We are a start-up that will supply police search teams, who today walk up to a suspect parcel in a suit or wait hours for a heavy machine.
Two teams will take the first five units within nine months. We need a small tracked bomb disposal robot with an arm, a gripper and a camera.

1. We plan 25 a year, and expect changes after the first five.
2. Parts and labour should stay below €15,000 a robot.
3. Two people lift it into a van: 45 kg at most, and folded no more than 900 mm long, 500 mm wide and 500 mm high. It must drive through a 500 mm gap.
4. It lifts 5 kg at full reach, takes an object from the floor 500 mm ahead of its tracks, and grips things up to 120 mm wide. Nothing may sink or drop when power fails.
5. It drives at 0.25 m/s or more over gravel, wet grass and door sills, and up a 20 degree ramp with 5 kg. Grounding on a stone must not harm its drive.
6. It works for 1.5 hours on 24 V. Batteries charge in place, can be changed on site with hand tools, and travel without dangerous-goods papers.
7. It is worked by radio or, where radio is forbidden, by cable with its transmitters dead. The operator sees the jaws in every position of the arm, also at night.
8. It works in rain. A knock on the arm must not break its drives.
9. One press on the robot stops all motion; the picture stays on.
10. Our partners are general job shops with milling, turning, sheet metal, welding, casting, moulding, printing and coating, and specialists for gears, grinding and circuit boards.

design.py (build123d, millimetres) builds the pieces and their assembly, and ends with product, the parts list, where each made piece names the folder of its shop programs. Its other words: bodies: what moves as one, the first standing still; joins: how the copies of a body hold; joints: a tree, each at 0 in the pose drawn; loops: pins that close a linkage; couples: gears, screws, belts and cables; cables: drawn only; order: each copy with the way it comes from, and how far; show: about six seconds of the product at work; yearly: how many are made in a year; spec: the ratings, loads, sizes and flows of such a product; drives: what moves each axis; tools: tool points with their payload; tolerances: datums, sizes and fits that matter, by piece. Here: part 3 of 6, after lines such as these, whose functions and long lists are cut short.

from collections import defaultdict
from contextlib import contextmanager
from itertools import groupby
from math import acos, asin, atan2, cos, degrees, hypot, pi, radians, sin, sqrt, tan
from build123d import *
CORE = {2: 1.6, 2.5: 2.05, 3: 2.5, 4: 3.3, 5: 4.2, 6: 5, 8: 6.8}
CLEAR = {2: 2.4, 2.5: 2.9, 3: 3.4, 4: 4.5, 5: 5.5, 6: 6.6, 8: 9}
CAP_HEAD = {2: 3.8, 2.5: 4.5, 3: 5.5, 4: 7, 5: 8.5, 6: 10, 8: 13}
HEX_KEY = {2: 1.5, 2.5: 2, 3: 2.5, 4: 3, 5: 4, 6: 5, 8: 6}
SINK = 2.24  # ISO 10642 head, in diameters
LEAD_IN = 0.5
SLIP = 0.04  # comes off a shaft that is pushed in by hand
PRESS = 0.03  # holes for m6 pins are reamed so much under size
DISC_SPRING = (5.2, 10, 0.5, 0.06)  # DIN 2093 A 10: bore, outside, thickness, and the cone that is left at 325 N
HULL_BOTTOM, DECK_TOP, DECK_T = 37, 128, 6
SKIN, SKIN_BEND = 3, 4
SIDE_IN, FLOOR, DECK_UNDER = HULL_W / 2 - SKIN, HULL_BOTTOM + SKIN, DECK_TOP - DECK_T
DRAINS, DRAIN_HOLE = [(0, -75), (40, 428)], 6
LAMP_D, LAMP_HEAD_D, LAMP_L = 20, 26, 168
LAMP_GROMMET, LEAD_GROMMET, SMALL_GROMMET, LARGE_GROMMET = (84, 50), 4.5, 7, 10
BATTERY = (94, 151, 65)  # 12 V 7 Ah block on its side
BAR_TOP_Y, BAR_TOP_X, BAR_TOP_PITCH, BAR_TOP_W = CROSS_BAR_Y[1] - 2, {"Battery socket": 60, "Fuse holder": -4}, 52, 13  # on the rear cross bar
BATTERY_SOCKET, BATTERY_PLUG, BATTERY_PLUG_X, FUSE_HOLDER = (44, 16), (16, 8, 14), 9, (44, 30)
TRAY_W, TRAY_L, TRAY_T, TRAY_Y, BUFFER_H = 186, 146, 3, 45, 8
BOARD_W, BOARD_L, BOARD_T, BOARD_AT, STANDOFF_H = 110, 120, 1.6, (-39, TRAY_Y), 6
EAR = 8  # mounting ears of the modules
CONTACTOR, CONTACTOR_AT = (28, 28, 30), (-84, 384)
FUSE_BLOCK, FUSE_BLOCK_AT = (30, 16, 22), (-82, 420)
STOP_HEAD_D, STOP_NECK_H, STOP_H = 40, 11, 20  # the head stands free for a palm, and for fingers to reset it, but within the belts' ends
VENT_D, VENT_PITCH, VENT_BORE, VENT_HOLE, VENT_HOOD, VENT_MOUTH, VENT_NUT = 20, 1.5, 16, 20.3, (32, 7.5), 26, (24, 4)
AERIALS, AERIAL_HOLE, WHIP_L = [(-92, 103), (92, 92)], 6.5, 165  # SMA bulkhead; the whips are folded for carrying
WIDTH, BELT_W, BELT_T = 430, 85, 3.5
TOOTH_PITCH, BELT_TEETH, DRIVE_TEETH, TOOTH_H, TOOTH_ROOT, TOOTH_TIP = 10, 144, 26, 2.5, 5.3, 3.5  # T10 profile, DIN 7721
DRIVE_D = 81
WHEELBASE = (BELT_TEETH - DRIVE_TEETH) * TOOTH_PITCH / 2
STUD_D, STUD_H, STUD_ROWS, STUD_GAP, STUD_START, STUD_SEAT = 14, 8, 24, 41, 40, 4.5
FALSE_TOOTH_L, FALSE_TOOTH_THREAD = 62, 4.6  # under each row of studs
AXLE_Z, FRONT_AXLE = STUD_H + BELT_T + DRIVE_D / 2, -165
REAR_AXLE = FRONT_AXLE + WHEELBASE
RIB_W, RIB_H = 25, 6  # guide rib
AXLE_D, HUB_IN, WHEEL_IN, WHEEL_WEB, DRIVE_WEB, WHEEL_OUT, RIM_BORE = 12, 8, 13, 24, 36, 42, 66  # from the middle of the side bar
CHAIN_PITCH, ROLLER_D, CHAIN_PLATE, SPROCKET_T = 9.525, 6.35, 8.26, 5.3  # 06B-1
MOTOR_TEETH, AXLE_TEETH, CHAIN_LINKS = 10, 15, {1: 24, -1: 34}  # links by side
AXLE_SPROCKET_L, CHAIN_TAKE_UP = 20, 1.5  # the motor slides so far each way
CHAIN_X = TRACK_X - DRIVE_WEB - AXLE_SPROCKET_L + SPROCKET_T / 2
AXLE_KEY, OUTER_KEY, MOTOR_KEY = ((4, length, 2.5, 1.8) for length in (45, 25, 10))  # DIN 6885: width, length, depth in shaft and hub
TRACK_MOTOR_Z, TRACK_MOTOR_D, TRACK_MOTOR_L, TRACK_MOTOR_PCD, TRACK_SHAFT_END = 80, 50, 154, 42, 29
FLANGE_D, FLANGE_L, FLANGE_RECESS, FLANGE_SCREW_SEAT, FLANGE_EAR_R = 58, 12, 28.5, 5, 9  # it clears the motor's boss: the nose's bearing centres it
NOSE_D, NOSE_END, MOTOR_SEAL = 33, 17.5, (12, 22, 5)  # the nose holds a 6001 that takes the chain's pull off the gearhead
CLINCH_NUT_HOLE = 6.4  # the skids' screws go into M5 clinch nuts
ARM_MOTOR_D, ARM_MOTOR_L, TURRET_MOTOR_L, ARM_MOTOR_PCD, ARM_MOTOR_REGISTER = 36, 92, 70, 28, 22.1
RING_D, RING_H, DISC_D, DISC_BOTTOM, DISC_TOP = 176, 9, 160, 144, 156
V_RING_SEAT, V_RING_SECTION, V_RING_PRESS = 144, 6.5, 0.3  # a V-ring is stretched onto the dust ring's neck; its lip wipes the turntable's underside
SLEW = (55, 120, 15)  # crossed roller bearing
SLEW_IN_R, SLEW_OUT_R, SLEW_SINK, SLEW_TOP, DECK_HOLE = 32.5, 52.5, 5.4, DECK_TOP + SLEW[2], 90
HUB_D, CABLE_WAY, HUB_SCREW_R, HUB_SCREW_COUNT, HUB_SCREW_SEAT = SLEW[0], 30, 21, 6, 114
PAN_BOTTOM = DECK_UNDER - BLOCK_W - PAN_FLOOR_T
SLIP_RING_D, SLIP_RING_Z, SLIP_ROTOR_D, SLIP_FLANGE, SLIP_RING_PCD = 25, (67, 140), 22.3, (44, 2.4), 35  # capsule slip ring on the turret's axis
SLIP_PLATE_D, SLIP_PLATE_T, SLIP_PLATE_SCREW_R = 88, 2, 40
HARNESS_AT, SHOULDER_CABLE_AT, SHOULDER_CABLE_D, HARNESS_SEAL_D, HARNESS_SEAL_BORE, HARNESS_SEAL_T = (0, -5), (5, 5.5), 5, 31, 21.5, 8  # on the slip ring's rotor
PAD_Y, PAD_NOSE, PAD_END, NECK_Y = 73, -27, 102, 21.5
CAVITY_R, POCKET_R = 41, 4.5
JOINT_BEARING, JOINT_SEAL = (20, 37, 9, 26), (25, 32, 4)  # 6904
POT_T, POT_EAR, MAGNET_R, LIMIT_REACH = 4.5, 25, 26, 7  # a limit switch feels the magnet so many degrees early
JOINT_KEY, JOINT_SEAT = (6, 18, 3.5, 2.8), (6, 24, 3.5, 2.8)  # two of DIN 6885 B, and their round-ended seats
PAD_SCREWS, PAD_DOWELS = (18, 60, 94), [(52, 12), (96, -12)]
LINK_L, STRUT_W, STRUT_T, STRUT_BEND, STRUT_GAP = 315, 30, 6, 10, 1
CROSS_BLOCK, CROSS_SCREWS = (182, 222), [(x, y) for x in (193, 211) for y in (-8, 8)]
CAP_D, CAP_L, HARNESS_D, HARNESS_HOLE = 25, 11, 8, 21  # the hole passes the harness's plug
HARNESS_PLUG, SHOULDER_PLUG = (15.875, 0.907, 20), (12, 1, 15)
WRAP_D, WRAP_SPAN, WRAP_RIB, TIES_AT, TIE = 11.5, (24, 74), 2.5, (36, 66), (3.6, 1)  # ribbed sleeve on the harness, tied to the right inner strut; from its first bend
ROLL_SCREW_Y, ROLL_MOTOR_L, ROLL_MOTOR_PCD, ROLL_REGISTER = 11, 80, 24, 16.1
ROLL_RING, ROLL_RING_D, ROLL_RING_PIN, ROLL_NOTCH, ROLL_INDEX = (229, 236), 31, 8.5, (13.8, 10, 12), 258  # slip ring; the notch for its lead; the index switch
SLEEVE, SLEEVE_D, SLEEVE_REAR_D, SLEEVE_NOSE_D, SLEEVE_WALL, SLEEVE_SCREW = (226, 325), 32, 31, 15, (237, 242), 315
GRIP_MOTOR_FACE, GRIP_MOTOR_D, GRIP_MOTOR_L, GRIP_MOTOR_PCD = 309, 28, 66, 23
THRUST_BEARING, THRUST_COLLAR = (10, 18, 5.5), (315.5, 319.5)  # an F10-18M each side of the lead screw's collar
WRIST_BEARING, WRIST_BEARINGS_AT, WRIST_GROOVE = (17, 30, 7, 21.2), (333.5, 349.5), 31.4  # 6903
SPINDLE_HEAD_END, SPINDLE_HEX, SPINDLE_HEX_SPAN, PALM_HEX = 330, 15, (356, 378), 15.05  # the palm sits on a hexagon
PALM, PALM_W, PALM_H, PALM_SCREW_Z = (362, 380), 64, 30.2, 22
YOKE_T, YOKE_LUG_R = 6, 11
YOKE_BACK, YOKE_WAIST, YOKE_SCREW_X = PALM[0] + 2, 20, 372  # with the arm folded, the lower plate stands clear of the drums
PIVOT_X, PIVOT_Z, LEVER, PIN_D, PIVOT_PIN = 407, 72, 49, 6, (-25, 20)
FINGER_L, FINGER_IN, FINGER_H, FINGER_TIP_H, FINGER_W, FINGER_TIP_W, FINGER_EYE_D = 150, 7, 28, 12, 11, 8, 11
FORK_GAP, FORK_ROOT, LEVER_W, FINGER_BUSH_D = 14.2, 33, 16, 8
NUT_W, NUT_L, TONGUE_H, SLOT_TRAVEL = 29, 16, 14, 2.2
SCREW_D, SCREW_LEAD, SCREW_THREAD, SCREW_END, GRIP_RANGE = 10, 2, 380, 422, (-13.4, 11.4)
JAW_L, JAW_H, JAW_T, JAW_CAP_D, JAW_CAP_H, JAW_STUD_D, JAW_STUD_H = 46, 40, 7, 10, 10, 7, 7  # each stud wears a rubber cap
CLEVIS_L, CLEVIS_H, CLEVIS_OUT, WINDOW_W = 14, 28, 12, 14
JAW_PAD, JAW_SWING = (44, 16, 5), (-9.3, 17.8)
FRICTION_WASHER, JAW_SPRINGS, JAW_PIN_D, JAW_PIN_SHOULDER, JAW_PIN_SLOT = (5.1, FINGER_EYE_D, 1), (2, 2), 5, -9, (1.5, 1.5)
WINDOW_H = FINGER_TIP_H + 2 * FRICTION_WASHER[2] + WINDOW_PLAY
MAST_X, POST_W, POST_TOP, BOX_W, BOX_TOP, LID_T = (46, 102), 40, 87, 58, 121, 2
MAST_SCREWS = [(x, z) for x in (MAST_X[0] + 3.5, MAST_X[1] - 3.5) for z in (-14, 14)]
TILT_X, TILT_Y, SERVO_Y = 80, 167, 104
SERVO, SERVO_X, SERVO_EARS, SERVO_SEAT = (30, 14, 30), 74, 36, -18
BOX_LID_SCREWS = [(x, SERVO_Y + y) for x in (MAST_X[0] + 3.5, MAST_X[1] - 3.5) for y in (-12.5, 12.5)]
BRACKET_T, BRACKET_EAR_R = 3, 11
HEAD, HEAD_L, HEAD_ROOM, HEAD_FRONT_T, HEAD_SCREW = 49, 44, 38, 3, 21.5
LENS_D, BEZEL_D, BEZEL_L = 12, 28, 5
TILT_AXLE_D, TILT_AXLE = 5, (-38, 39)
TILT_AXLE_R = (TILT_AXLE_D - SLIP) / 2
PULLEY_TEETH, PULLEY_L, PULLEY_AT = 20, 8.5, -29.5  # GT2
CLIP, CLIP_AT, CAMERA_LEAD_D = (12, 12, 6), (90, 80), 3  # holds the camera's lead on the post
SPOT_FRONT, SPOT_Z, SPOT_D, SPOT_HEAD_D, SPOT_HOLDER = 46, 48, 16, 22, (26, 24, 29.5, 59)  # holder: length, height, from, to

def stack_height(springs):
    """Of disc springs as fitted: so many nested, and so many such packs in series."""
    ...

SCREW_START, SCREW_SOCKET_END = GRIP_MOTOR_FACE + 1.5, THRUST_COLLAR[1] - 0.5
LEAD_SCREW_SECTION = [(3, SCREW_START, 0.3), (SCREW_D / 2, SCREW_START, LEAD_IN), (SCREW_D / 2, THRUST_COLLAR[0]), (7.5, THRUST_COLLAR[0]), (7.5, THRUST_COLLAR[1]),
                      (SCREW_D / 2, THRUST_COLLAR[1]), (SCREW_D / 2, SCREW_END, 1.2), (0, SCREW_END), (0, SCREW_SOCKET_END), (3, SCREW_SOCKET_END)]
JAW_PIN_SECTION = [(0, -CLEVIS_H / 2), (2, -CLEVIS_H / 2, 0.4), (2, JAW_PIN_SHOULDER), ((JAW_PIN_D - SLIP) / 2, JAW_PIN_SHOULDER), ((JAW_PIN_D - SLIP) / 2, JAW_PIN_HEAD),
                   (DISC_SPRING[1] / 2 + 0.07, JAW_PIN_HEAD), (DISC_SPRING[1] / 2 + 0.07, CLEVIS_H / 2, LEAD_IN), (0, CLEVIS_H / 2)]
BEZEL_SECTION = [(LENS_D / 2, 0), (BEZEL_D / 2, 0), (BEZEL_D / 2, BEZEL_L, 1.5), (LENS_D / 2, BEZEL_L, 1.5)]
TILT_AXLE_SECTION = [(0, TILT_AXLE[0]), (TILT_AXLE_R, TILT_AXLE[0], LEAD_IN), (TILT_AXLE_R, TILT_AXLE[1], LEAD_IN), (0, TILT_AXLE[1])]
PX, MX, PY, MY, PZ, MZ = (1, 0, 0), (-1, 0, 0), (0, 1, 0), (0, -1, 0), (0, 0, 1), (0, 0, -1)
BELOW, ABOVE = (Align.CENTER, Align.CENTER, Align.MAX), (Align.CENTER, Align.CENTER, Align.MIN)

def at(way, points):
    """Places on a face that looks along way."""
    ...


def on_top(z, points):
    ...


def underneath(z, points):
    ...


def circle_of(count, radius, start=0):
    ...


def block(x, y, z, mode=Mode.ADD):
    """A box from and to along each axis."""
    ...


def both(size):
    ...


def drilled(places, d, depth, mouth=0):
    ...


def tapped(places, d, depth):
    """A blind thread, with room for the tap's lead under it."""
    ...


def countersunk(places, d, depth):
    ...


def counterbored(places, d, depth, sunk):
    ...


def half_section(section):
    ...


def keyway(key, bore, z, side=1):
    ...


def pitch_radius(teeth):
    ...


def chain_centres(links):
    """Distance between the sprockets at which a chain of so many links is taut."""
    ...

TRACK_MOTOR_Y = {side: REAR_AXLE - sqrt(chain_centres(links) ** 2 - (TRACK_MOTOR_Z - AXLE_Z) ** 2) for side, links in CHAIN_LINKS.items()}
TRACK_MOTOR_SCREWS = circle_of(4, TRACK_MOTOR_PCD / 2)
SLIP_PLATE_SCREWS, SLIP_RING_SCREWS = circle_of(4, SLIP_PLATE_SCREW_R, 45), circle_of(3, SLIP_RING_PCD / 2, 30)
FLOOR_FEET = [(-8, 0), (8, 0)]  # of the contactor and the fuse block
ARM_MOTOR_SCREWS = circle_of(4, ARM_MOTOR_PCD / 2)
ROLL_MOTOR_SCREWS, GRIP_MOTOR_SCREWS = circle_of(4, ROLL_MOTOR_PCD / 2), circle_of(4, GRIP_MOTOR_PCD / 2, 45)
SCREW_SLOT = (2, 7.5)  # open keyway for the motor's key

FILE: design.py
def make_lead_screw():
    # Tr10 x 2; the thread is listed, and left plain here
    with BuildPart() as screw:
        revolve(half_section(LEAD_SCREW_SECTION), Axis.Z)
        with BuildSketch(Plane((2, 0, SCREW_START), x_dir=PZ, z_dir=PX)):
            SlotOverall(2 * SCREW_SLOT[1], SCREW_SLOT[0])
        extrude(amount=6, mode=Mode.SUBTRACT)
    return screw.part


def make_palm_block():
    boss = WRIST_BEARINGS_AT[1] + WRIST_BEARING[2]
    with BuildPart() as palm:
        block(PALM, both(PALM_H), both(PALM_W))
        with BuildSketch(Plane.YZ.offset(boss)):
            Circle(10.4)
        extrude(amount=PALM[0] - boss)
        with BuildSketch(Plane.YZ.offset(boss)):
            RegularPolygon(PALM_HEX / 2, 6, major_radius=False)
        extrude(amount=PALM[1] - boss, mode=Mode.SUBTRACT)
        for side in (-1, 1):
            tapped(at((0, side, 0), [(YOKE_SCREW_X, side * PALM_H / 2, z) for z in both(2 * PALM_SCREW_Z)]), 5, 11.2)
    return palm.part


def make_yoke_plate():
    """Lying flat: x from the elbow, y across the gripper."""
    with BuildPart() as yoke:
        with BuildSketch():
            with Locations((YOKE_BACK + YOKE_WAIST / 2, 0)):
                Rectangle(YOKE_WAIST, 2 * PALM_SCREW_Z)
            for side in (-1, 1):
                root, pivot = Vector(YOKE_BACK + YOKE_LUG_R, side * PALM_SCREW_Z), Vector(PIVOT_X, side * PIVOT_Z)
                SlotCenterPoint((root + pivot) / 2, pivot, 2 * YOKE_LUG_R)
        extrude(amount=YOKE_T)
        countersunk(on_top(YOKE_T, [(YOKE_SCREW_X, -PALM_SCREW_Z), (YOKE_SCREW_X, PALM_SCREW_Z)]), 5, YOKE_T)
        drilled(on_top(YOKE_T, [(PIVOT_X, -PIVOT_Z), (PIVOT_X, PIVOT_Z)]), PIN_D - PRESS, YOKE_T)
    return yoke.part


def make_crosshead():
    """The screw's nut: x along the screw, y across the gripper."""
    pin = PIVOT_Z - LEVER
    with BuildPart() as nut:
        Box(NUT_L, NUT_W, FINGER_H)
        with BuildSketch():
            SlotCenterToCenter(2 * (pin + 1), NUT_L, rotation=90)
            with Locations((0, pin + SLOT_TRAVEL / 2), (0, -pin - SLOT_TRAVEL / 2)):
                SlotCenterToCenter(SLOT_TRAVEL, PIN_D + 0.1, rotation=90, mode=Mode.SUBTRACT)
        extrude(amount=TONGUE_H / 2, both=True)
        drilled(at(PX, [(NUT_L / 2, 0, 0)]), SCREW_D, NUT_L)
    return nut.part


FINGER_TAPER = (20, FINGER_L - 16)  # where the blade starts and stops getting lower


def make_finger():
    """A bell crank: x forward from its pivot, y outward."""
    with BuildPart() as finger:
        with BuildSketch() as plan:
            Circle(YOKE_LUG_R - 1)
            SlotCenterPoint((0, -LEVER / 2), (0, 0), LEVER_W)
            Polygon((0, -FINGER_W / 2), (FINGER_L, -FINGER_IN - FINGER_TIP_W / 2), (FINGER_L, FINGER_TIP_W / 2 - FINGER_IN), (0, FINGER_W / 2), align=None)
            with Locations((FINGER_L, -FINGER_IN)):
                Circle(FINGER_EYE_D / 2)
            with BuildLine(mode=Mode.PRIVATE):
                gusset = Polyline((0, 0), (0, -24), (LEVER_W / 2, -24), (26, -FINGER_W / 2), close=True)
            make_face(gusset.edges())
            fillet([v for v in plan.vertices() if 0 < v.X < 30 and v.Y > 0 or -12 < v.X < 0 and -12 < v.Y < 0 or FINGER_L - 10 < v.X < FINGER_L], 6.5)
            fillet([plan.vertices().sort_by_distance(p)[0] for p in ((LEVER_W / 2, -24), (25, -FINGER_W / 2 - 1))], 8)
        extrude(amount=FINGER_H / 2, both=True)
        with BuildSketch(Plane.XZ):
            for side in (-1, 1):
                with BuildLine():
                    Polyline((FINGER_TAPER[0], side * FINGER_H / 2), (FINGER_TAPER[1], side * FINGER_TIP_H / 2), (2 * FINGER_L, side * FINGER_TIP_H / 2), (2 * FINGER_L, side * FINGER_H / 2), close=True)
                make_face()
        extrude(amount=2 * LEVER, both=True, mode=Mode.SUBTRACT)
        block(both(2 * LEVER_W), (-2 * LEVER, -FORK_ROOT), both(FORK_GAP), Mode.SUBTRACT)
        drilled(on_top(FINGER_H / 2, [(0, 0)]), FINGER_BUSH_D, FINGER_H, 0.3)
        drilled(on_top(FINGER_H / 2, [(0, -LEVER)]), PIN_D - PRESS, FINGER_H, 0.3)
        drilled(on_top(FINGER_H / 2, [(FINGER_L, -FINGER_IN)]), JAW_PIN_D, FINGER_H)
    return finger.part


JAW_FACE, JAW_CORNER, JAW_HEAD_HOLE = -WINDOW_W / 2 - JAW_T, JAW_CAP_D / 2 + 0.5, DISC_SPRING[1] + 0.2
JAW_STUDS = [(x, z) for x in both(JAW_L - 2 * JAW_CORNER) for z in both(JAW_H - 2 * JAW_CORNER)]


def make_jaw():
    """x forward from its pin, y outward."""
    with BuildPart() as jaw:
        with BuildSketch(Plane.XZ.offset(WINDOW_W / 2)):
            RectangleRounded(JAW_L, JAW_H, JAW_CORNER)
        extrude(amount=JAW_T)
        with BuildSketch(Plane.XZ.offset(-JAW_FACE)):
            with Locations(*JAW_STUDS):
                Circle(JAW_STUD_D / 2)
        extrude(amount=JAW_STUD_H)
        block(both(CLEVIS_L), (-WINDOW_W / 2, CLEVIS_OUT), both(CLEVIS_H))
        block(both(CLEVIS_L), both(WINDOW_W), both(WINDOW_H), Mode.SUBTRACT)
        for d, floor in ((JAW_HEAD_HOLE, 0), (JAW_PIN_D, JAW_PIN_SHOULDER), (4, -CLEVIS_H / 2)):
            drilled(on_top(CLEVIS_H / 2, [(0, 0)]), d, CLEVIS_H / 2 - floor)
    return jaw.part


def make_jaw_pin():
    with BuildPart() as pin:
        revolve(half_section(JAW_PIN_SECTION), Axis.Z)
        block(both(CLEVIS_L), both(JAW_PIN_SLOT[0]), (CLEVIS_H / 2 - JAW_PIN_SLOT[1], CLEVIS_H / 2), Mode.SUBTRACT)
    return pin.part


def make_jaw_pad():
    with BuildPart() as pad:
        with BuildSketch():
            RectangleRounded(*JAW_PAD[:2], 2)
        extrude(amount=JAW_PAD[2])
    return pad.part


# ================================================================ camera: x from the elbow, y above it
POST_SCREW_SEAT = PAD_Y + 5

def make_camera_post():
    with BuildPart() as post:
        block(MAST_X, (PAD_Y, POST_TOP), both(POST_W))
        counterbored(at(PY, [(x, POST_TOP, 0) for x in PAD_SCREWS[1:]]), 5, POST_TOP - PAD_Y, POST_TOP - POST_SCREW_SEAT)
        drilled(at(PY, [(x, POST_TOP, z) for x, z in MAST_SCREWS]), 3, POST_TOP - PAD_Y)
    return post.part


SERVO_SCREWS = [(SERVO_X + x, SERVO_Y) for x in both(SERVO_EARS)]
BOX_MOUTH, BOX_FLOOR, SERVO_LEAD = LID_T - BOX_W / 2, 14, (90.5, 96)


def make_servo_box():
    with BuildPart() as box:
        block(MAST_X, (POST_TOP, BOX_TOP), (BOX_MOUTH, BOX_W / 2))
        for length, floor in ((SERVO_EARS + 6, SERVO_SEAT), (SERVO[0] + 1, BOX_FLOOR)):
            with BuildSketch(Plane.XY.offset(BOX_MOUTH)):
                with Locations((SERVO_X, SERVO_Y)):
                    RectangleRounded(length, SERVO[1] + 10, POCKET_R)
            extrude(amount=floor - BOX_MOUTH, mode=Mode.SUBTRACT)
        tapped(underneath(SERVO_SEAT, SERVO_SCREWS), 2, 5.5)
        tapped(underneath(BOX_MOUTH, BOX_LID_SCREWS), 2.5, 5)
        drilled(at(PY, [(x, BOX_TOP, z) for x, z in MAST_SCREWS]), CLEAR[3], BOX_TOP - POST_TOP)
    return box.part


def make_servo_lid():
    with BuildPart() as lid:
        block(MAST_X, (POST_TOP, BOX_TOP), (0, LID_T))
        drilled(on_top(LID_T, [(TILT_X, SERVO_Y)]), 7, LID_T)
        drilled(on_top(LID_T, [SERVO_LEAD]), LEAD_GROMMET, LID_T)
        drilled(on_top(LID_T, BOX_LID_SCREWS), CLEAR[2.5], LID_T)
    return lid.part


BRACKET_STRAIGHT = BOX_TOP + 16  # the arms narrow from here up


def bracket_arm():
    """Corners of an arm's outline, up to where it meets the round ear."""
    corners = []
    for x, side in zip(MAST_X, (-1, 1)):
        away = atan2(BRACKET_STRAIGHT - TILT_Y, x - TILT_X) + side * acos(BRACKET_EAR_R / hypot(x - TILT_X, BRACKET_STRAIGHT - TILT_Y))
        corners += [(x, BOX_TOP), (x, BRACKET_STRAIGHT), (TILT_X + BRACKET_EAR_R * cos(away), TILT_Y + BRACKET_EAR_R * sin(away))][::-side]
    return corners[::-1]


def make_camera_bracket():
    high = 2 * (TILT_Y - BOX_TOP)
    with BuildPart() as bracket:
        with BuildSketch(Plane.YZ.offset(MAST_X[0])):
            with Locations((BOX_TOP + high, 0)):
                RectangleRounded(2 * high, BOX_W, SKIN_BEND + BRACKET_T)
                RectangleRounded(2 * (high - BRACKET_T), BOX_W - 2 * BRACKET_T, SKIN_BEND, mode=Mode.SUBTRACT)
        extrude(amount=MAST_X[1] - MAST_X[0])
        with BuildSketch():
            Polygon(*bracket_arm(), align=None)
            with Locations((TILT_X, TILT_Y)):
                Circle(BRACKET_EAR_R)
                Circle(3.5, mode=Mode.SUBTRACT)
        extrude(amount=BOX_W, both=True, mode=Mode.INTERSECT)
        drilled(at(PY, [(x, BOX_TOP + BRACKET_T, z) for x, z in MAST_SCREWS]), CLEAR[3], BRACKET_T)
    return bracket.part


HEAD_BACK = LID_T - HEAD_L / 2
HEAD_SCREWS = [(y, z) for y in (-HEAD_SCREW, HEAD_SCREW) for z in (-HEAD_SCREW, HEAD_SCREW)]
HEAD_SET_SCREW, HEAD_GROMMET = (HEAD + HEAD_ROOM) / 4, (-10, 0)


def make_camera_head():
    """About the tilt axis, z; the lens looks along x."""
    with BuildPart() as head:
        block((HEAD_BACK, HEAD_L / 2), both(HEAD), both(HEAD))
        fillet(head.edges().filter_by(Axis.X), 1.5)
        with BuildSketch(Plane.YZ.offset(HEAD_BACK)):
            RectangleRounded(HEAD_ROOM, HEAD_ROOM, 5.5)
        extrude(amount=HEAD_L - LID_T - HEAD_FRONT_T, mode=Mode.SUBTRACT)
        drilled(at(PX, [(HEAD_L / 2, 0, 0)]), LENS_D + 0.2, HEAD_FRONT_T)
        drilled(on_top(HEAD / 2, [(0, 0)]), TILT_AXLE_D, HEAD)
        tapped(at(MX, [(HEAD_BACK, y, z) for y, z in HEAD_SCREWS]), 2.5, 5)
        drilled(at(MX, [(HEAD_BACK, 0, HEAD_SET_SCREW)]), 3, -HEAD_BACK)
    return head.part


def make_camera_lid():
    with BuildPart() as lid:
        with BuildSketch():
            RectangleRounded(HEAD, HEAD, 1.5)
        extrude(amount=LID_T)
        drilled(on_top(LID_T, HEAD_SCREWS), CLEAR[2.5], LID_T)
        drilled(on_top(LID_T, [HEAD_GROMMET]), SMALL_GROMMET, LID_T)
    return lid.part


def make_lens_bezel():
    with BuildPart() as bezel:
        revolve(half_section(BEZEL_SECTION), Axis.Z)
    return bezel.part


def make_tilt_axle():
    with BuildPart() as axle:
        revolve(half_section(TILT_AXLE_SECTION), Axis.Z)
    return axle.part


SPOT_AXLE_SCREW = SPOT_HOLDER[2] + 4.5


def make_spot_holder():
    length, high, start, end = SPOT_HOLDER
    with BuildPart() as holder:
        block(both(length), both(high), (start, end))
        fillet(holder.edges().filter_by(Axis.X).group_by(Axis.Z)[-1], 5)
        drilled(at(PX, [(length / 2, 0, SPOT_Z)]), SPOT_D + 0.1, length, LEAD_IN)
        drilled(underneath(start, [(0, 0)]), TILT_AXLE_D, SPOT_Z - start)
        drilled(at(MY, [(0, -high / 2, SPOT_AXLE_SCREW), (0, -high / 2, SPOT_Z)]), 3, high / 2)
    return holder.part


# ================================================================ bought parts
def turned(section):
    with BuildPart() as piece:
        revolve(half_section(section), Axis.Z)
    return piece.part


def socket_screw(head, d, length, key, top):
    with BuildPart() as screw:
        revolve(half_section([(0, -length), (d / 2, -length, 0.12 * d), *head, (0, top)]), Axis.Z)
        with BuildSketch(Plane.XY.offset(top)):
            RegularPolygon(key / 2, 6, major_radius=False)
        extrude(amount=-0.4 * d, mode=Mode.SUBTRACT)
    return screw.part


def make_cap_screw(d, length):
    return socket_screw([(d / 2, 0), (CAP_HEAD[d] / 2, 0), (CAP_HEAD[d] / 2, d, 0.08 * d)], d, length, HEX_KEY[d], d)


def make_button_screw(d, length):
    return socket_screw([(d / 2, 0), (0.95 * d, 0), (0.95 * d, 0.08 * d), (0.76 * d, 0.34 * d), (0.42 * d, 0.55 * d)], d, length, 0.62 * d, 0.55 * d)


def make_countersunk_screw(d, length):
    return socket_screw([(d / 2, (1 - SINK) * d / 2), (SINK * d / 2, 0)], d, length, 0.62 * d, 0)


def make_set_screw(d, length):
    return socket_screw([(d / 2, 0)], d, length, d / 2, 0)


SET_SCREW_NYLON_D = 5  # thread, major diameter
SET_SCREW_NYLON_L = 6  # length with the tip
SET_SCREW_NYLON_PITCH = 0.8  # thread pitch, coarse
SET_SCREW_NYLON_KEY = 2.5  # hexagon socket, across flats
SET_SCREW_NYLON_SOCKET = 2  # socket depth
SET_SCREW_NYLON_TIP = 2.4  # tip diameter
SET_SCREW_NYLON_OUT = 1.2  # how far the tip stands out
SET_SCREW_NYLON_IN = 1.1  # how deep the tip sits in the screw


def make_set_screw_nylon_screw():
    up = (Align.CENTER, Align.CENTER, Align.MIN)
    with BuildPart() as screw:
        with Locations((0, 0, SET_SCREW_NYLON_OUT)):
            Cylinder(SET_SCREW_NYLON_D / 2, SET_SCREW_NYLON_L - SET_SCREW_NYLON_OUT, align=up)
        chamfer(screw.edges().filter_by(GeomType.CIRCLE), 0.6 * SET_SCREW_NYLON_PITCH)
        with Locations((0, 0, SET_SCREW_NYLON_OUT)):
            Cylinder(SET_SCREW_NYLON_TIP / 2, SET_SCREW_NYLON_IN, align=up, mode=Mode.SUBTRACT)
        with BuildSketch(Plane.XY.offset(SET_SCREW_NYLON_L)):
            RegularPolygon(SET_SCREW_NYLON_KEY / 2, 6, major_radius=False)
        extrude(amount=-SET_SCREW_NYLON_SOCKET, mode=Mode.SUBTRACT)
    return screw.part


def make_set_screw_nylon_tip():
    with BuildPart() as tip:
        Cylinder(SET_SCREW_NYLON_TIP / 2, SET_SCREW_NYLON_OUT + SET_SCREW_NYLON_IN, align=(Align.CENTER, Align.CENTER, Align.MIN))
        chamfer(tip.edges().sort_by(Axis.Z)[0], 0.08 * SET_SCREW_NYLON_TIP)
    return tip.part


def hexagon(flats, z):
    with BuildSketch(Plane.XY.offset(z[0])) as sketch:
        RegularPolygon(flats / 2, 6, major_radius=False)
    extrude(sketch.sketch, amount=z[1] - z[0])


def make_jack_screw():
    with BuildPart() as screw:
        hexagon(8, (0, 3.5))
        Cylinder(2.5, 25, align=BELOW)
    return screw.part


def make_nut(d, flats, thick):
    with BuildPart() as nut:
        hexagon(flats, (0, thick))
        drilled(on_top(thick, [(0, 0)]), d, thick)
    return nut.part


def make_locking_nut():
    with BuildPart() as nut:
        hexagon(10, (0, 5.2))
        Cylinder(4.5, 7, align=ABOVE)
        drilled(on_top(7, [(0, 0)]), 6, 7)
    return nut.part


def make_clinch_stud():
    return turned([(0, 0), (3, 0), (3, 25, 0.6), (0, 25)])


def make_clinch_nut():
    return turned([(2.5, -0.9), (CLINCH_NUT_HOLE / 2, -0.9), (CLINCH_NUT_HOLE / 2, 0), (4.35, 0), (4.35, 2), (2.5, 2)])


def make_disc_springs(springs):
    """Two packs of nested springs that meet at their bores, as fitted."""
    bore, outside, _, cone = DISC_SPRING
    middle, land = stack_height(springs) / 2, 0.3
    half = [(bore / 2, middle - cone), (outside / 2 - land, middle), (outside / 2, middle), (outside / 2, cone)]
    return turned([(r, middle - z) for r, z in half] + [(bore / 2 + land, middle)] + [(r, middle + z) for r, z in half[::-1]])


def make_washer(bore, outside, thick):
    return turned([(bore / 2, 0), (outside / 2, 0), (outside / 2, thick), (bore / 2, thick)])


def make_pin(d, length):
    return turned([(0, 0), (d / 2, 0, 0.1 * d), (d / 2, length, 0.1 * d), (0, length)])


def make_key(key):
    with BuildPart() as bar:
        with BuildSketch():
            SlotOverall(key[1], key[0])
        extrude(amount=key[0])
    return bar.part


def make_square_key(key):
    with BuildPart() as bar:
        Box(key[1], key[0], key[0], align=ABOVE)
    return bar.part


def make_inner_ring(bearing):
    bore, _, width, shoulder = bearing
    return turned([(bore / 2, 0, 0.3), (shoulder / 2, 0), (shoulder / 2, width), (bore / 2, width, 0.3)])


def make_outer_ring(bearing):
    """With its seals and the balls behind them."""
    _, outside, width, shoulder = bearing
    gap, rim = shoulder / 2 + 0.15, outside / 2 - 0.3 * (outside - shoulder) / 2 - 0.6
    return turned([(gap, 0.3), (rim, 0.3), (rim, 0), (outside / 2, 0, 0.3), (outside / 2, width, 0.3), (rim, width), (rim, width - 0.3), (gap, width - 0.3)])


def make_circlip(groove):
    with BuildPart() as clip:
        with BuildSketch():
            Circle(groove / 2)
            with Locations((0, -0.6)):
                Circle(groove / 2 - 2.3, mode=Mode.SUBTRACT)
            with Locations((-4.6, 3.2 - groove / 2), (4.6, 3.2 - groove / 2)):
                Circle(2)
                Circle(0.9, mode=Mode.SUBTRACT)
            Rectangle(5.4, groove, align=(Align.CENTER, Align.MAX), mode=Mode.SUBTRACT)
        extrude(amount=1.2)
    return clip.part


def make_lip_seal(shaft, outside, width):
    r, h = shaft / 2, (outside - shaft) / 2
    shape = [(0.9, 0), (1, 0.1), (1, 1), (0.72, 1), (0.72, 0.3), (0.42, 0.3), (0.42, 0.92), (0.25, 0.92), (0, 0.72), (0.22, 0.28), (0.24, 0)]
    return turned([(r + a * h, b * width) for a, b in shape])


def make_v_ring():
    """As it sits, stretched from its free bore of 126; z = 0 is its back."""
    high = DISC_BOTTOM - DECK_TOP - RING_H + V_RING_PRESS
    shape = [(0, 0), (0.7, 0), (0.85, 0.57), (0.2, 0.63), (1, 0.9), (0.95, 1), (0, 0.8)]
    return turned([(V_RING_SEAT / 2 + a * V_RING_SECTION, b * high) for a, b in shape])


def make_flanged_bush(bore, outside, length, flange):
    return turned([(bore / 2 + 0.02, 1 - length), (outside / 2, 1 - length, 0.3), (outside / 2, 0), (flange / 2, 0), (flange / 2, 1), (bore / 2 + 0.02, 1)])


def make_grommet(hole, bore, panel):
    lip = hole / 2 + 1.5
    return turned([(bore / 2, -panel - 1.5), (lip, -panel - 1.5, 0.6), (lip, -panel), (hole / 2, -panel), (hole / 2, 0), (lip, 0), (lip, 1.5, 0.6), (bore / 2, 1.5)])


def make_lead_grommet():
    return turned([(1.6, -LID_T), (LEAD_GROMMET / 2 - 0.05, -LID_T), (LEAD_GROMMET / 2 - 0.05, 0), (3.75, 0), (3.75, 1.5, 0.6), (1.6, 1.5)])


def make_drain_valve():
    """Seats under the floor at z = 0."""
    return turned([(0, -SKIN - 1), (DRAIN_HOLE / 2 + 1, -SKIN - 1, 0.6), (DRAIN_HOLE / 2 + 1, -SKIN), (DRAIN_HOLE / 2, -SKIN), (DRAIN_HOLE / 2, 0), (6, 0), (4, 1.2), (0, 1.5)])


def make_jaw_cap():
    return turned([(JAW_STUD_D / 2, 0), (JAW_CAP_D / 2, 0), (JAW_CAP_D / 2, JAW_CAP_H, 1), (0, JAW_CAP_H), (0, JAW_STUD_H), (JAW_STUD_D / 2, JAW_STUD_H)])


def make_harness_seal():
    """Keeps rain out of the turret's cable way, and turns the slip ring's rotor."""
    return turned([(HARNESS_SEAL_BORE / 2, 0, 1), (HARNESS_SEAL_D / 2, 0, 1.5), (HARNESS_SEAL_D / 2, HARNESS_SEAL_T, 1.5), (HARNESS_SEAL_BORE / 2, HARNESS_SEAL_T)])


def make_harness_bush():
    length = CROSS_BLOCK[1] - CROSS_BLOCK[0]
    return turned([(HARNESS_D / 2, 0, 1), (HARNESS_HOLE / 2, 0, 1), (HARNESS_HOLE / 2, length, 1), (HARNESS_D / 2, length, 1)])


def make_harness_wrap():
    ribs = round((WRAP_SPAN[1] - WRAP_SPAN[0]) / WRAP_RIB)
    outside = [(WRAP_D / 2 - dip, (k + share) * WRAP_RIB) for k in range(ribs) for dip, share in ((0.9, 0), (0, 0.15), (0, 0.6), (0.9, 0.75))]
    return turned([(HARNESS_D / 2 + 0.2, 0), *outside, (WRAP_D / 2 - 0.9, ribs * WRAP_RIB), (HARNESS_D / 2 + 0.2, ribs * WRAP_RIB)])


WRAP_OFF = (STRUT_T + WRAP_D) / 2


def make_cable_tie():
    """Round the strut, whose section lies along x, and the harness beside it."""
    width, thick = TIE
    x, y = STRUT_W / 2, STRUT_T / 2
    lean = atan2(WRAP_OFF - y, x) - acos(WRAP_D / 2 / hypot(x, WRAP_OFF - y))
    touch = (WRAP_D / 2 * cos(lean), WRAP_D / 2 * sin(lean) - WRAP_OFF)
    with BuildPart() as tie:
        with BuildSketch(mode=Mode.PRIVATE) as held:
            with BuildLine():
                Polyline((-touch[0], touch[1]), (-x, -y), (-x, y), (x, y), (x, -y), touch)
                ThreePointArc(touch, (0, -WRAP_OFF - WRAP_D / 2), (-touch[0], touch[1]))
            make_face()
        with BuildSketch():
            offset(held.sketch, thick)
            with Locations((-x, 0)):
                Rectangle(4, 5, align=(Align.MAX, Align.CENTER))
            add(held.sketch, mode=Mode.SUBTRACT)
        extrude(amount=width / 2, both=True)
    return tie.part


def make_cable_clip():
    """On an adhesive base; the lead lies along x."""
    with BuildPart() as clip:
        Box(*CLIP[:2], 1, align=ABOVE)
        Box(CLIP[0] / 2, CLIP[2], CLIP[2], align=ABOVE)
        drilled(at(PX, [(CLIP[0] / 2, 0, CLIP[2] / 2)]), CAMERA_LEAD_D + 0.2, CLIP[0])
    return clip.part


def make_slip_ring():
    flange = PAN_BOTTOM - SLIP_PLATE_T
    with BuildPart() as stator:
        revolve(half_section([(0, SLIP_RING_Z[0]), (SLIP_RING_D / 2, SLIP_RING_Z[0], 1), (SLIP_RING_D / 2, flange - SLIP_FLANGE[1]), (SLIP_FLANGE[0] / 2, flange - SLIP_FLANGE[1]),
                              (SLIP_FLANGE[0] / 2, flange), (SLIP_RING_D / 2, flange), (SLIP_RING_D / 2, SLIP_RING_Z[1], 1), (8.05, SLIP_RING_Z[1]), (8.05, SLIP_RING_Z[1] - 10),
                              (0, SLIP_RING_Z[1] - 10)]), Axis.Z)
        drilled(on_top(flange, SLIP_RING_SCREWS), CLEAR[3], SLIP_FLANGE[1])
    return stator.part


def make_slip_ring_rotor():
    top = SLIP_RING_Z[1]
    return turned([(0, top - 9.9), (8, top - 9.9), (8, top + 0.3), (SLIP_ROTOR_D / 2, top + 0.3), (SLIP_ROTOR_D / 2, DISC_TOP, 1), (0, DISC_TOP)])


def make_roll_ring():
    """The fixed disc of a flat slip ring, with the pin that keeps it from turning."""
    with BuildPart() as stator:
        revolve(half_section([(SLEEVE_NOSE_D / 2 + 1.05, ROLL_RING[0]), (ROLL_RING_D / 2, ROLL_RING[0]), (ROLL_RING_D / 2, sum(ROLL_RING) / 2), (SLEEVE_NOSE_D / 2 + 1.05, sum(ROLL_RING) / 2)]), Axis.Z)
        with Locations((ROLL_RING_PIN, ROLL_RING_PIN, ROLL_RING[0])):
            Cylinder(1.45, 4, align=BELOW)
    return stator.part


def make_roll_ring_rotor():
    bore, face = (SLEEVE_NOSE_D + 2 * SLIP) / 2, sum(ROLL_RING) / 2 + 0.05
    return turned([(bore, ROLL_RING[0] + 0.5), (bore + 1, ROLL_RING[0] + 0.5), (bore + 1, face), (ROLL_RING_D / 2 - 1, face), (ROLL_RING_D / 2 - 1, ROLL_RING[1]), (bore + 2, ROLL_RING[1]),
                   (bore + 2, SLEEVE_WALL[0]), (bore, SLEEVE_WALL[0])])


SOCKET_COLLAR, SOCKET_NOSE, PLUG_L, ELBOW_PLUG = 2, 10, 40, (18, 20)  # of the round connectors; the angled plug's leg: height and reach


def make_round_socket(size, wall):
    """Screwed into a wall whose face is z = 0; the same thread takes the plug's ring."""
    r, collar = size[0] / 2, size[2] / 2
    return turned([(0, -wall), (r, -wall, LEAD_IN), (r, 0), (collar, 0), (collar, SOCKET_COLLAR, LEAD_IN), (r, SOCKET_COLLAR), (r, SOCKET_NOSE, LEAD_IN), (0, SOCKET_NOSE)])


def plug_ring(size):
    """Half section of a plug's cup and coupling ring."""
    r, ring = size[0] / 2, size[2] / 2
    return [(0, SOCKET_NOSE + 0.6), (r, SOCKET_NOSE + 0.6), (r, SOCKET_COLLAR), (ring, SOCKET_COLLAR, LEAD_IN), (ring, 13, LEAD_IN)]


def make_harness_plug():
    return turned([*plug_ring(HARNESS_PLUG), (8, 13), (8, PLUG_L - 14), (5, PLUG_L), (0, PLUG_L)])


def make_shoulder_plug():
    """Angled toward +x."""
    high, reach = ELBOW_PLUG
    with BuildPart() as plug:
        revolve(half_section([*plug_ring(SHOULDER_PLUG), (6.5, 13), (6.5, high + 5.5, 1.5), (0, high + 5.5)]), Axis.Z)
        with Locations(*at(PX, [(0, 0, high)])):
            Cylinder(4.5, reach, align=ABOVE)
    return plug.part


PLUG_STRIP, PLUG_STRIP_X, STRIP_POCKET = (26, 16, 7), 203, 3


def make_plug_strip():
    with BuildPart() as strip:
        Box(*PLUG_STRIP, align=ABOVE)
        with Locations((0, 0, PLUG_STRIP[2])):
            with GridLocations(PLUG_STRIP[0] / 3, PLUG_STRIP[1] / 2, 3, 2):
                Box(6.5, 5, STRIP_POCKET, align=BELOW, mode=Mode.SUBTRACT)
    return strip.part


def gearmotor(d, can, head, length, boss, shaft, screws, thread):
    """Planetary head, motor can and an end cap over brake and encoder; the face is z = 0."""
    with BuildPart() as motor:
        revolve(half_section([(0, -length), (can / 2, -length, 1), (can / 2, 14 - length), (can / 2 - 0.4, 14 - length), (can / 2 - 0.4, -head), (d / 2, -head, LEAD_IN), (d / 2, 0, LEAD_IN),
                              (boss[0] / 2, 0), (boss[0] / 2, boss[1], 0.3), (shaft / 2 + 0.05, boss[1]), (shaft / 2 + 0.05, -8), (0, -8)]), Axis.Z)
        drilled(on_top(0, screws), thread, 10)
    return motor.part


def keyed_shaft(d, length, key, span):
    with BuildPart() as shaft:
        revolve(half_section([(0, -7.9), (d / 2 - 0.01, -7.9), (d / 2 - 0.01, length, 0.4), (0, length)]), Axis.Z)
        block((0, d / 2 + 0.4 * key), both(key - 0.02), span)
    return shaft.part


MOTOR_SPROCKET = (SIDE_IN - FLANGE_L + NOSE_END - CHAIN_X, SIDE_IN - FLANGE_L + TRACK_SHAFT_END - CHAIN_X)  # its hub, from the chain's middle
MOTOR_KEY_AT = TRACK_SHAFT_END - MOTOR_KEY[1] / 2 - 1


def make_track_motor():
    return gearmotor(TRACK_MOTOR_D, TRACK_MOTOR_D, 54, TRACK_MOTOR_L, (FLANGE_RECESS - 0.5, 2), 12, TRACK_MOTOR_SCREWS, 4)


def make_track_motor_shaft():
    with BuildPart() as shaft:
        revolve(half_section([(0, -7.9), (6, -7.9), (6, TRACK_SHAFT_END, 0.4), (0, TRACK_SHAFT_END)]), Axis.Z)
        block((6 - MOTOR_KEY[2], 6), both(MOTOR_KEY[0]), [MOTOR_KEY_AT + end for end in both(MOTOR_KEY[1])], Mode.SUBTRACT)
        drilled(on_top(TRACK_SHAFT_END, [(0, 0)]), 5, 12)
    return shaft.part


def make_arm_motor():
    return gearmotor(ARM_MOTOR_D, ARM_MOTOR_D, 34, ARM_MOTOR_L, (22, 2), 8, ARM_MOTOR_SCREWS, 3)


def make_turret_motor():
    return gearmotor(ARM_MOTOR_D, ARM_MOTOR_D, 26, TURRET_MOTOR_L, (22, 2), 8, ARM_MOTOR_SCREWS, 3)


def make_arm_motor_shaft():
    return keyed_shaft(8, 20, 3, (4, 12.5))


def make_roll_motor():
    return gearmotor(32, 22, 30, ROLL_MOTOR_L, (ROLL_REGISTER - 0.1, 2), 8, ROLL_MOTOR_SCREWS, 3)


def make_roll_motor_shaft():
    return keyed_shaft(8, 19, 3, (3, 18.5))


def make_grip_motor():
    return gearmotor(GRIP_MOTOR_D, GRIP_MOTOR_D - 2, 26, GRIP_MOTOR_L, (17.95, 1), 6, GRIP_MOTOR_SCREWS, 2.5)


def make_grip_motor_shaft():
    return keyed_shaft(6, 9.5, 2, (2, 7.5))


def make_thrust_race(side):
    """F10-18M: the shaft's washer with the ball cage, or the housing's washer."""
    bore, outside, width = THRUST_BEARING
    if side == "shaft":
        return turned([(bore / 2, 0), (outside / 2 - 0.15, 0), (outside / 2 - 0.15, 1.5), (8, 1.5), (8, width - 1.52), (6, width - 1.52), (6, 1.5), (bore / 2, 1.5)])
    return turned([(bore / 2 + 0.15, width - 1.5), (outside / 2, width - 1.5), (outside / 2, width), (bore / 2 + 0.15, width)])


def make_slew_outer_ring():
    bore, outside, width = SLEW
    track, vee = 42.5, 4.2
    with BuildPart() as ring:
        revolve(half_section([(track + 0.25, 0), (outside / 2, 0, 0.7), (outside / 2, width, 0.7), (track + 0.25, width), (track + 0.25, width / 2 + vee),
                              (track + 0.25 + vee, width / 2), (track + 0.25, width / 2 - vee)]), Axis.Z)
        drilled(on_top(width, circle_of(8, SLEW_OUT_R, 22.5)), CLEAR[5], width)
        drilled(on_top(width, circle_of(8, SLEW_OUT_R, 22.5)), 9.5, SLEW_SINK)
    return ring.part


def make_slew_inner_ring():
    bore, outside, width = SLEW
    track, vee = 42.5, 4.2
    with BuildPart() as ring:
        revolve(half_section([(bore / 2, 0, 0.5), (track - 0.25, 0), (track - 0.25, width / 2 - vee), (track + 0.15, width / 2 - vee), (track + 0.15 + vee, width / 2),
                              (track + 0.15, width / 2 + vee), (track - 0.25, width / 2 + vee), (track - 0.25, width), (bore / 2, width, 0.5)]), Axis.Z)
        drilled(on_top(width, circle_of(8, SLEW_IN_R)), CORE[5], width)  # tapped M5 as sold; M4 screws pass through, so only the core is drawn
    return ring.part


def make_pot_case(bore, ear):
    with BuildPart() as case:
        Cylinder(bore / 2 + 10, POT_T - 0.5, align=ABOVE)
        with BuildSketch():
            SlotCenterToCenter(2 * ear, 6, rotation=90)
        extrude(amount=1.5)
        drilled(on_top(POT_T, [(0, 0)]), bore + 9.2, POT_T)
        drilled(on_top(1.5, circle_of(2, ear, 90)), CLEAR[2.5], 1.5)
    return case.part


def make_joint_pot_rotor():
    with BuildPart() as rotor:
        revolve(half_section([(10.03, 0), (12.9, 0), (12.9, 0.4), (14.5, 0.4), (14.5, POT_T), (10.03, POT_T)]), Axis.Z)
        for side in (-1, 1):
            keyway((JOINT_KEY[0] + 0.4, *JOINT_KEY[1:]), JOINT_BEARING[0], (0, POT_T), side)
    return rotor.part


def make_turret_pot_rotor():
    return make_washer(HUB_D + SLIP, HUB_D + 9, POT_T - 0.5)


def make_limit_switch():
    with BuildPart() as switch:
        Box(4.5, 8, 2.5, align=ABOVE)
    return switch.part


def make_magnet():
    return make_pin(4, 2)


def belt_place(along, out):
    """On the track belt: along its pitch line from the top of the front wheel, and out from the land between its teeth; z points away from the wheels."""
    half, wrap = BELT_TEETH * TOOTH_PITCH / 2, DRIVE_TEETH * TOOTH_PITCH / 2
    lower, along = divmod(along % (2 * half), half)
    turn = max(along - WHEELBASE, 0) / wrap * 180
    flip = Pos(WHEELBASE, 0, 0) * Rot(0, 0, 180) if lower else Location()
    return flip * Pos(min(along, WHEELBASE), 0, 0) * Rot(0, 0, -turn) * Plane((0, DRIVE_D / 2 + out, 0), x_dir=PX, z_dir=PY).location


STUD_LINE = [(0, y) for y in both(STUD_GAP)]


def stud_rows():
    return [belt_place(STUD_START + row * BELT_TEETH * TOOTH_PITCH / STUD_ROWS, 0) for row in range(STUD_ROWS)]


def stud_places(out):
    return [row * Pos(x, y, out) for row in stud_rows() for x, y in STUD_LINE]


def make_track_belt():
    """At each row of studs its tooth is a false one of steel, with two tapped posts that reach through the belt: the studs are screwed down on metal."""
    tooth = [(-TOOTH_ROOT / 2, 0), (-TOOTH_TIP / 2, -TOOTH_H), (TOOTH_TIP / 2, -TOOTH_H), (TOOTH_ROOT / 2, 0)]
    inside = [tuple(belt_place(k * TOOTH_PITCH + u, h + 0.03).position)[:2] for k in range(BELT_TEETH) for u, h in tooth]
    with BuildPart() as belt:
        with BuildSketch():
            with Locations((WHEELBASE / 2, 0)):
                SlotCenterToCenter(WHEELBASE, DRIVE_D + 2 * BELT_T)
            Polygon(*inside[::-1], align=None, mode=Mode.SUBTRACT)
        extrude(amount=BELT_W / 2, both=True)
        with BuildSketch():
            with Locations((WHEELBASE / 2, 0)):
                SlotCenterToCenter(WHEELBASE, DRIVE_D + BELT_T)
                SlotCenterToCenter(WHEELBASE, DRIVE_D - 2 * RIB_H, mode=Mode.SUBTRACT)
        extrude(amount=RIB_W / 2, both=True)
        with Locations(*[row * Pos(0, 0, -TOOTH_H) for row in stud_rows()]):
            Box(TOOTH_ROOT + 0.5, FALSE_TOOTH_L, RIB_H, align=BELOW, mode=Mode.SUBTRACT)
        drilled(stud_places(BELT_T + 0.5), 4, FALSE_TOOTH_THREAD + 0.5)
    return belt.part


DRIVE_TURN = 90  # the rear axle's key points at a tooth of the belt


def chain_run(side):
    """Heading from the axle to the motor, lean of the straight runs, their length in links, and the first pin's place on the upper run."""
    centres = chain_centres(CHAIN_LINKS[side])
    heading = degrees(atan2(side * (TRACK_MOTOR_Z - AXLE_Z), TRACK_MOTOR_Y[side] - REAR_AXLE))
    lean = asin((pitch_radius(AXLE_TEETH) - pitch_radius(MOTOR_TEETH)) / centres)
    return heading, lean, centres * cos(lean) / CHAIN_PITCH, (heading + 90 - degrees(lean) - DRIVE_TURN) * AXLE_TEETH / 360 % 1


def make_chain(side):
    """The axle's sprocket is at the origin and the motor's on +x."""
    big, small, centres = pitch_radius(AXLE_TEETH), pitch_radius(MOTOR_TEETH), chain_centres(CHAIN_LINKS[side])
    _, lean, run, first = chain_run(side)
    wrap, pins = MOTOR_TEETH * (0.5 - lean / pi), []
    for k in (first + link for link in range(CHAIN_LINKS[side])):
        if k < run:
            pins.append(Vector(big * sin(lean), big * cos(lean)) + Vector(cos(lean), -sin(lean)) * k * CHAIN_PITCH)
        elif k < run + wrap:
            pins.append(Vector(centres, 0) + Vector(0, small).rotate(Axis.Z, -degrees(lean) - (k - run) * 360 / MOTOR_TEETH))
        elif k < 2 * run + wrap:
            pins.append(Vector(centres + small * sin(lean), -small * cos(lean)) - Vector(cos(lean), sin(lean)) * (k - run - wrap) * CHAIN_PITCH)
        else:
            pins.append(Vector(0, -big).rotate(Axis.Z, degrees(lean) - (k - 2 * run - wrap) * 360 / AXLE_TEETH))
    pairs = list(zip(pins, pins[1:] + pins[:1]))
    with BuildPart() as chain:
        for d, width in ((ROLLER_D, 5.72), (3.28, 13.5)):
            with Locations(*pins):
                Cylinder(d / 2, width)
        for odd, start, thick in ((0, 2.86, 1.4), (1, 4.32, 1.05)):
            with BuildSketch(Plane.XY.offset(start), Plane.XY.offset(-start - thick)):
                for a, b in pairs[odd::2]:
                    SlotCenterPoint((a + b) / 2, b, CHAIN_PLATE)
            extrude(amount=thick)
    return chain.part


def sprocket(teeth, hub, span, bore, key):
    """A roller seat points along +x."""
    pitch, seat = pitch_radius(teeth), 0.51 * ROLLER_D
    with BuildPart() as wheel:
        with BuildSketch() as plate:
            Circle(pitch + 1.9)
            with PolarLocations(pitch, teeth):
                Circle(seat, mode=Mode.SUBTRACT)
                Polygon((-1.3, -2.96), (3, -4.9), (3, 4.9), (-1.3, 2.96), align=None, mode=Mode.SUBTRACT)
        extrude(amount=SPROCKET_T / 2, both=True)
        with Locations((0, 0, span[0])):
            Cylinder(hub / 2, span[1] - span[0], align=ABOVE)
        drilled(on_top(span[1], [(0, 0)]), bore, span[1] - span[0])
        keyway(key, bore, span)
    return wheel.part


def make_axle_sprocket():
    return sprocket(AXLE_TEETH, 24, (-SPROCKET_T / 2, AXLE_SPROCKET_L - SPROCKET_T / 2), AXLE_D, AXLE_KEY)


def make_motor_sprocket():
    return sprocket(MOTOR_TEETH, 19, MOTOR_SPROCKET, 12, MOTOR_KEY)


def make_battery():
    """On its side, with its two blade terminals toward -x."""
    with BuildPart() as battery:
        Box(*BATTERY, align=ABOVE)
        fillet(battery.edges().filter_by(Axis.X), 2)
        for z in (14, BATTERY[2] - 14):
            block((-BATTERY[0] / 2 - 4, -BATTERY[0] / 2), (BATTERY[1] / 2 - 22, BATTERY[1] / 2 - 12), (z - 3.15, z + 3.15))
    return battery.part


def bar_unit(length, high):
    """A body on a strip with two ears."""
    Box(BAR_TOP_PITCH + EAR, BAR_TOP_W, 2, align=ABOVE)
    Box(length, BAR_TOP_W, high, align=ABOVE)
    drilled(on_top(2, [(x, 0) for x in both(BAR_TOP_PITCH)]), CLEAR[3], 2)


PLUG_SUNK = 7


def make_battery_socket():
    with BuildPart() as socket:
        bar_unit(*BATTERY_SOCKET)
        with Locations(*on_top(BATTERY_SOCKET[1], [(x, 0) for x in both(2 * BATTERY_PLUG_X)])):
            Box(BATTERY_PLUG[0] - 2, BATTERY_PLUG[1] - 2, PLUG_SUNK, align=BELOW, mode=Mode.SUBTRACT)
    return socket.part


def make_battery_plug():
    with BuildPart() as plug:
        Box(*BATTERY_PLUG, align=ABOVE)
        Box(BATTERY_PLUG[0] - 2, BATTERY_PLUG[1] - 2, PLUG_SUNK, align=BELOW)
    return plug.part


def make_fuse_holder():
    with BuildPart() as holder:
        bar_unit(FUSE_HOLDER[0], FUSE_HOLDER[1] - 12)
        Box(30, 9, FUSE_HOLDER[1], align=ABOVE)
    return holder.part


def make_fuse_block():
    with BuildPart() as fuses:
        Box(*FUSE_BLOCK[:2], FUSE_BLOCK[2] - 6, align=ABOVE)
        with GridLocations(9, 0, 3, 1):
            Box(4, 11, FUSE_BLOCK[2], align=ABOVE)
        drilled(underneath(0, FLOOR_FEET), 3, 7)
    return fuses.part


def make_board_standoff():
    with BuildPart() as standoff:
        hexagon(5.5, (0, STANDOFF_H))
        Cylinder(1.5, 5, align=BELOW)
        drilled(on_top(STANDOFF_H, [(0, 0)]), 3, 4.5)
    return standoff.part


def make_buffer():
    with BuildPart() as buffer:
        Cylinder(5, BUFFER_H, align=ABOVE)
        drilled(on_top(BUFFER_H, [(0, 0)]) + underneath(0, [(0, 0)]), 3, 3.7)
    return buffer.part

def make_module(size, fins):
    """A boxed module on a base with two ears, and grooves along its top."""
    w, length, high = size
    with BuildPart() as module:
        Box(w, length + 2 * EAR, 2, align=ABOVE)
        Box(w, length, high, align=ABOVE)
        with Locations((0, 0, high)):
            with GridLocations(w / (fins + 1), 0, fins, 1):
                Box(w / (fins + 1) / 2, length, 0.7 * high if fins > 4 else 3, mode=Mode.SUBTRACT)
        drilled(on_top(2, [(0, y) for y in both(length + EAR)]), CLEAR[3], 2)
    return module.part


def make_contactor():
    with BuildPart() as contactor:
        Box(*CONTACTOR, align=ABOVE)
        fillet(contactor.edges().filter_by(Axis.Z), 2)
        with Locations((0, 0, CONTACTOR[2])):
            for x, width, thick in ((8, 9.5, 1.2), (-8, 6.3, 0.8)):  # contacts, and coil
                with Locations((x, -8), (x, 8)):
                    Box(width, thick, 8, align=ABOVE)
        drilled(underneath(0, FLOOR_FEET), 3, 7)
    return contactor.part


PANEL_THREAD, PANEL_DEPTH = 10, 26


def panel_fitting(front):
    """Seats on the panel's face at z = 0; M16 x 1 behind it, then the contacts and two tags."""
    with BuildPart() as fitting:
        revolve(half_section([(0, -PANEL_DEPTH), (7, -PANEL_DEPTH, 0.5), (7, -PANEL_THREAD), (8, -PANEL_THREAD), (8, 0), (10, 0), *front]), Axis.Z)
        with Locations((-4, 0, -PANEL_DEPTH), (4, 0, -PANEL_DEPTH)):
            Box(0.8, 4.8, 4, align=BELOW)
    return fitting.part


def make_stop_body():
    return panel_fitting([(10, 5, 1), (0, 5)])


def make_stop_head():
    rim = STOP_HEAD_D / 2
    return turned([(0, 5), (6.5, 5), (6.5, STOP_NECK_H), (rim, STOP_NECK_H, 1), (rim, STOP_H - 4), (rim - 3, STOP_H - 1.5), (rim / 2, STOP_H), (0, STOP_H)])


def make_vent():
    """Seats on the wall at z = 0; its hood opens toward -y."""
    # The gauze across its bore is left out
    rim, high = VENT_HOOD[0] / 2, VENT_HOOD[1]
    with BuildPart() as vent:
        revolve(half_section([(VENT_BORE / 2, -PANEL_THREAD), (VENT_D / 2, -PANEL_THREAD, LEAD_IN), (VENT_D / 2, 0), (rim, 0), (rim, high, 1), (0, high), (0, high - 1),
                              (rim - 1.5, high - 1), (rim - 1.5, 1), (VENT_BORE / 2, 1)]), Axis.Z)
        block(both(VENT_MOUTH), (-rim, 0), (1, high - 1), Mode.SUBTRACT)
    return vent.part


SWITCH_STUD_X = 5.5


def make_main_switch():
    """Seats on the panel's face at z = 0; M22 x 1 behind it, then the contacts and two M4 studs."""
    with BuildPart() as switch:
        revolve(half_section([(0, -PANEL_DEPTH), (10.4, -PANEL_DEPTH, 0.5), (10.4, -PANEL_THREAD), (11, -PANEL_THREAD), (11, 0), (14, 0), (14, 8, 1), (0, 8)]), Axis.Z)
        block(both(6), both(26), (8, 18))
        with Locations(*[(x, 0, -PANEL_DEPTH) for x in both(2 * SWITCH_STUD_X)]):
            Cylinder(2, 8, align=BELOW)
    return switch.part


def make_tether_socket():
    with BuildPart() as socket:
        add(panel_fitting([(10, 2.5), (8, 2.5), (8, 11, 0.4), (6.6, 11), (6.6, 1), (0, 1)]))
        with Locations((0, 0, 1)):
            with PolarLocations(3.8, 6):
                Cylinder(0.6, 8, align=ABOVE)
        block(both(2.2), (6, 7.2), (2.5, 11), Mode.SUBTRACT)
    return socket.part


KNUCKLE = (8, 10, 18)  # the whip's swivel: its foot, the top of its stop, and its end


def make_aerial():
    """The base; its lug gives the whip a quarter of a turn."""
    with BuildPart() as base:
        revolve(half_section([(0, -10), (3, -10), (3, 0), (5, 0), (5, KNUCKLE[0]), (3, KNUCKLE[0]), (3, KNUCKLE[2]), (4, KNUCKLE[2]), (4, KNUCKLE[2] + 1, 0.4), (0, KNUCKLE[2] + 1)]), Axis.Z)
        with BuildSketch(Plane.XY.offset(KNUCKLE[0])):
            Circle(5)
            Rectangle(5, 5, align=Align.MAX, mode=Mode.INTERSECT)
        extrude(amount=KNUCKLE[1] - KNUCKLE[0] - 0.1)
    return base.part


def make_aerial_whip():
    """Along +x."""
    with BuildPart() as whip:
        with Locations(*at(PX, [(0, 0, (KNUCKLE[0] + KNUCKLE[2]) / 2)])):
            Cone(4.5, 3, WHIP_L, align=ABOVE)
        with Locations((0, 0, KNUCKLE[0])):
            Cylinder(5, KNUCKLE[2] - KNUCKLE[0], align=ABOVE)
        drilled(on_top(KNUCKLE[2], [(0, 0)]), 6.05, KNUCKLE[2])
        block((-6, 0), both(12), KNUCKLE[:2], Mode.SUBTRACT)
    return whip.part


def torch(d, head, length):
    """The lens is at z = 0 and looks along z."""
    return turned([(0, -length), (d / 2, -length, 1.5), (d / 2, -1.5 * head), (head / 2, -0.7 * head), (head / 2, 0, 0.6), (head / 2 - 1.5, 0), (head / 2 - 1.5, -2), (0, -2)])


def make_head_lamp():
    return torch(LAMP_D, LAMP_HEAD_D, LAMP_L)


def make_spot_lamp():
    return torch(SPOT_D, SPOT_HEAD_D, 62)


def make_lamp_lens(head):
    return turned([(0, -2), (head / 2 - 1.5, -2), (head / 2 - 1.5, 0), (head / 4, 1), (0, 1.3)])


def make_camera():
    """Its shoulder is at z = 0; M12 x 0.5 lens barrel."""
    with BuildPart() as camera:
        Box(26, 26, 10, align=BELOW)
        Cylinder(LENS_D / 2, 7, align=ABOVE)
    return camera.part


def make_camera_lens():
    return turned([(0, 7), (4.5, 7), (3, 8), (0, 8.4)])


def make_servo():
    """Its ears seat at z = 0; the shaft comes out along z at the origin."""
    middle, top = SERVO_X - TILT_X, SERVO_SEAT - BOX_MOUTH - 0.5
    with BuildPart() as servo:
        block((middle - SERVO[0] / 2, middle + SERVO[0] / 2), both(SERVO[1]), (top - SERVO[2], top))
        block((middle - SERVO_EARS / 2 - 2.5, middle + SERVO_EARS / 2 + 2.5), both(SERVO[1]), (0, 1.6))
        drilled(on_top(1.6, [(middle + x, 0) for x in both(SERVO_EARS)]), CLEAR[2], 1.6)
        drilled(on_top(top, [(0, 0)]), TILT_AXLE_D + 0.1, 6)
    return servo.part


def make_servo_shaft():
    top = SERVO_SEAT - TILT_AXLE[0]
    return turned([(0, 3.1), (TILT_AXLE_R, 3.1), (TILT_AXLE_R, top, LEAD_IN), (0, top)])


PULLEY_R = PULLEY_TEETH / pi - 0.25


def make_pulley():
    with BuildPart() as pulley:  # teeth left plain
        revolve(half_section([(2.5, 0), (8, 0), (8, 1), (PULLEY_R, 1), (PULLEY_R, PULLEY_L - 1), (8, PULLEY_L - 1), (8, PULLEY_L), (2.5, PULLEY_L)]), Axis.Z)
        drilled(at(PX, [(8, 0, PULLEY_L / 2)]), 3, 8)
    return pulley.part
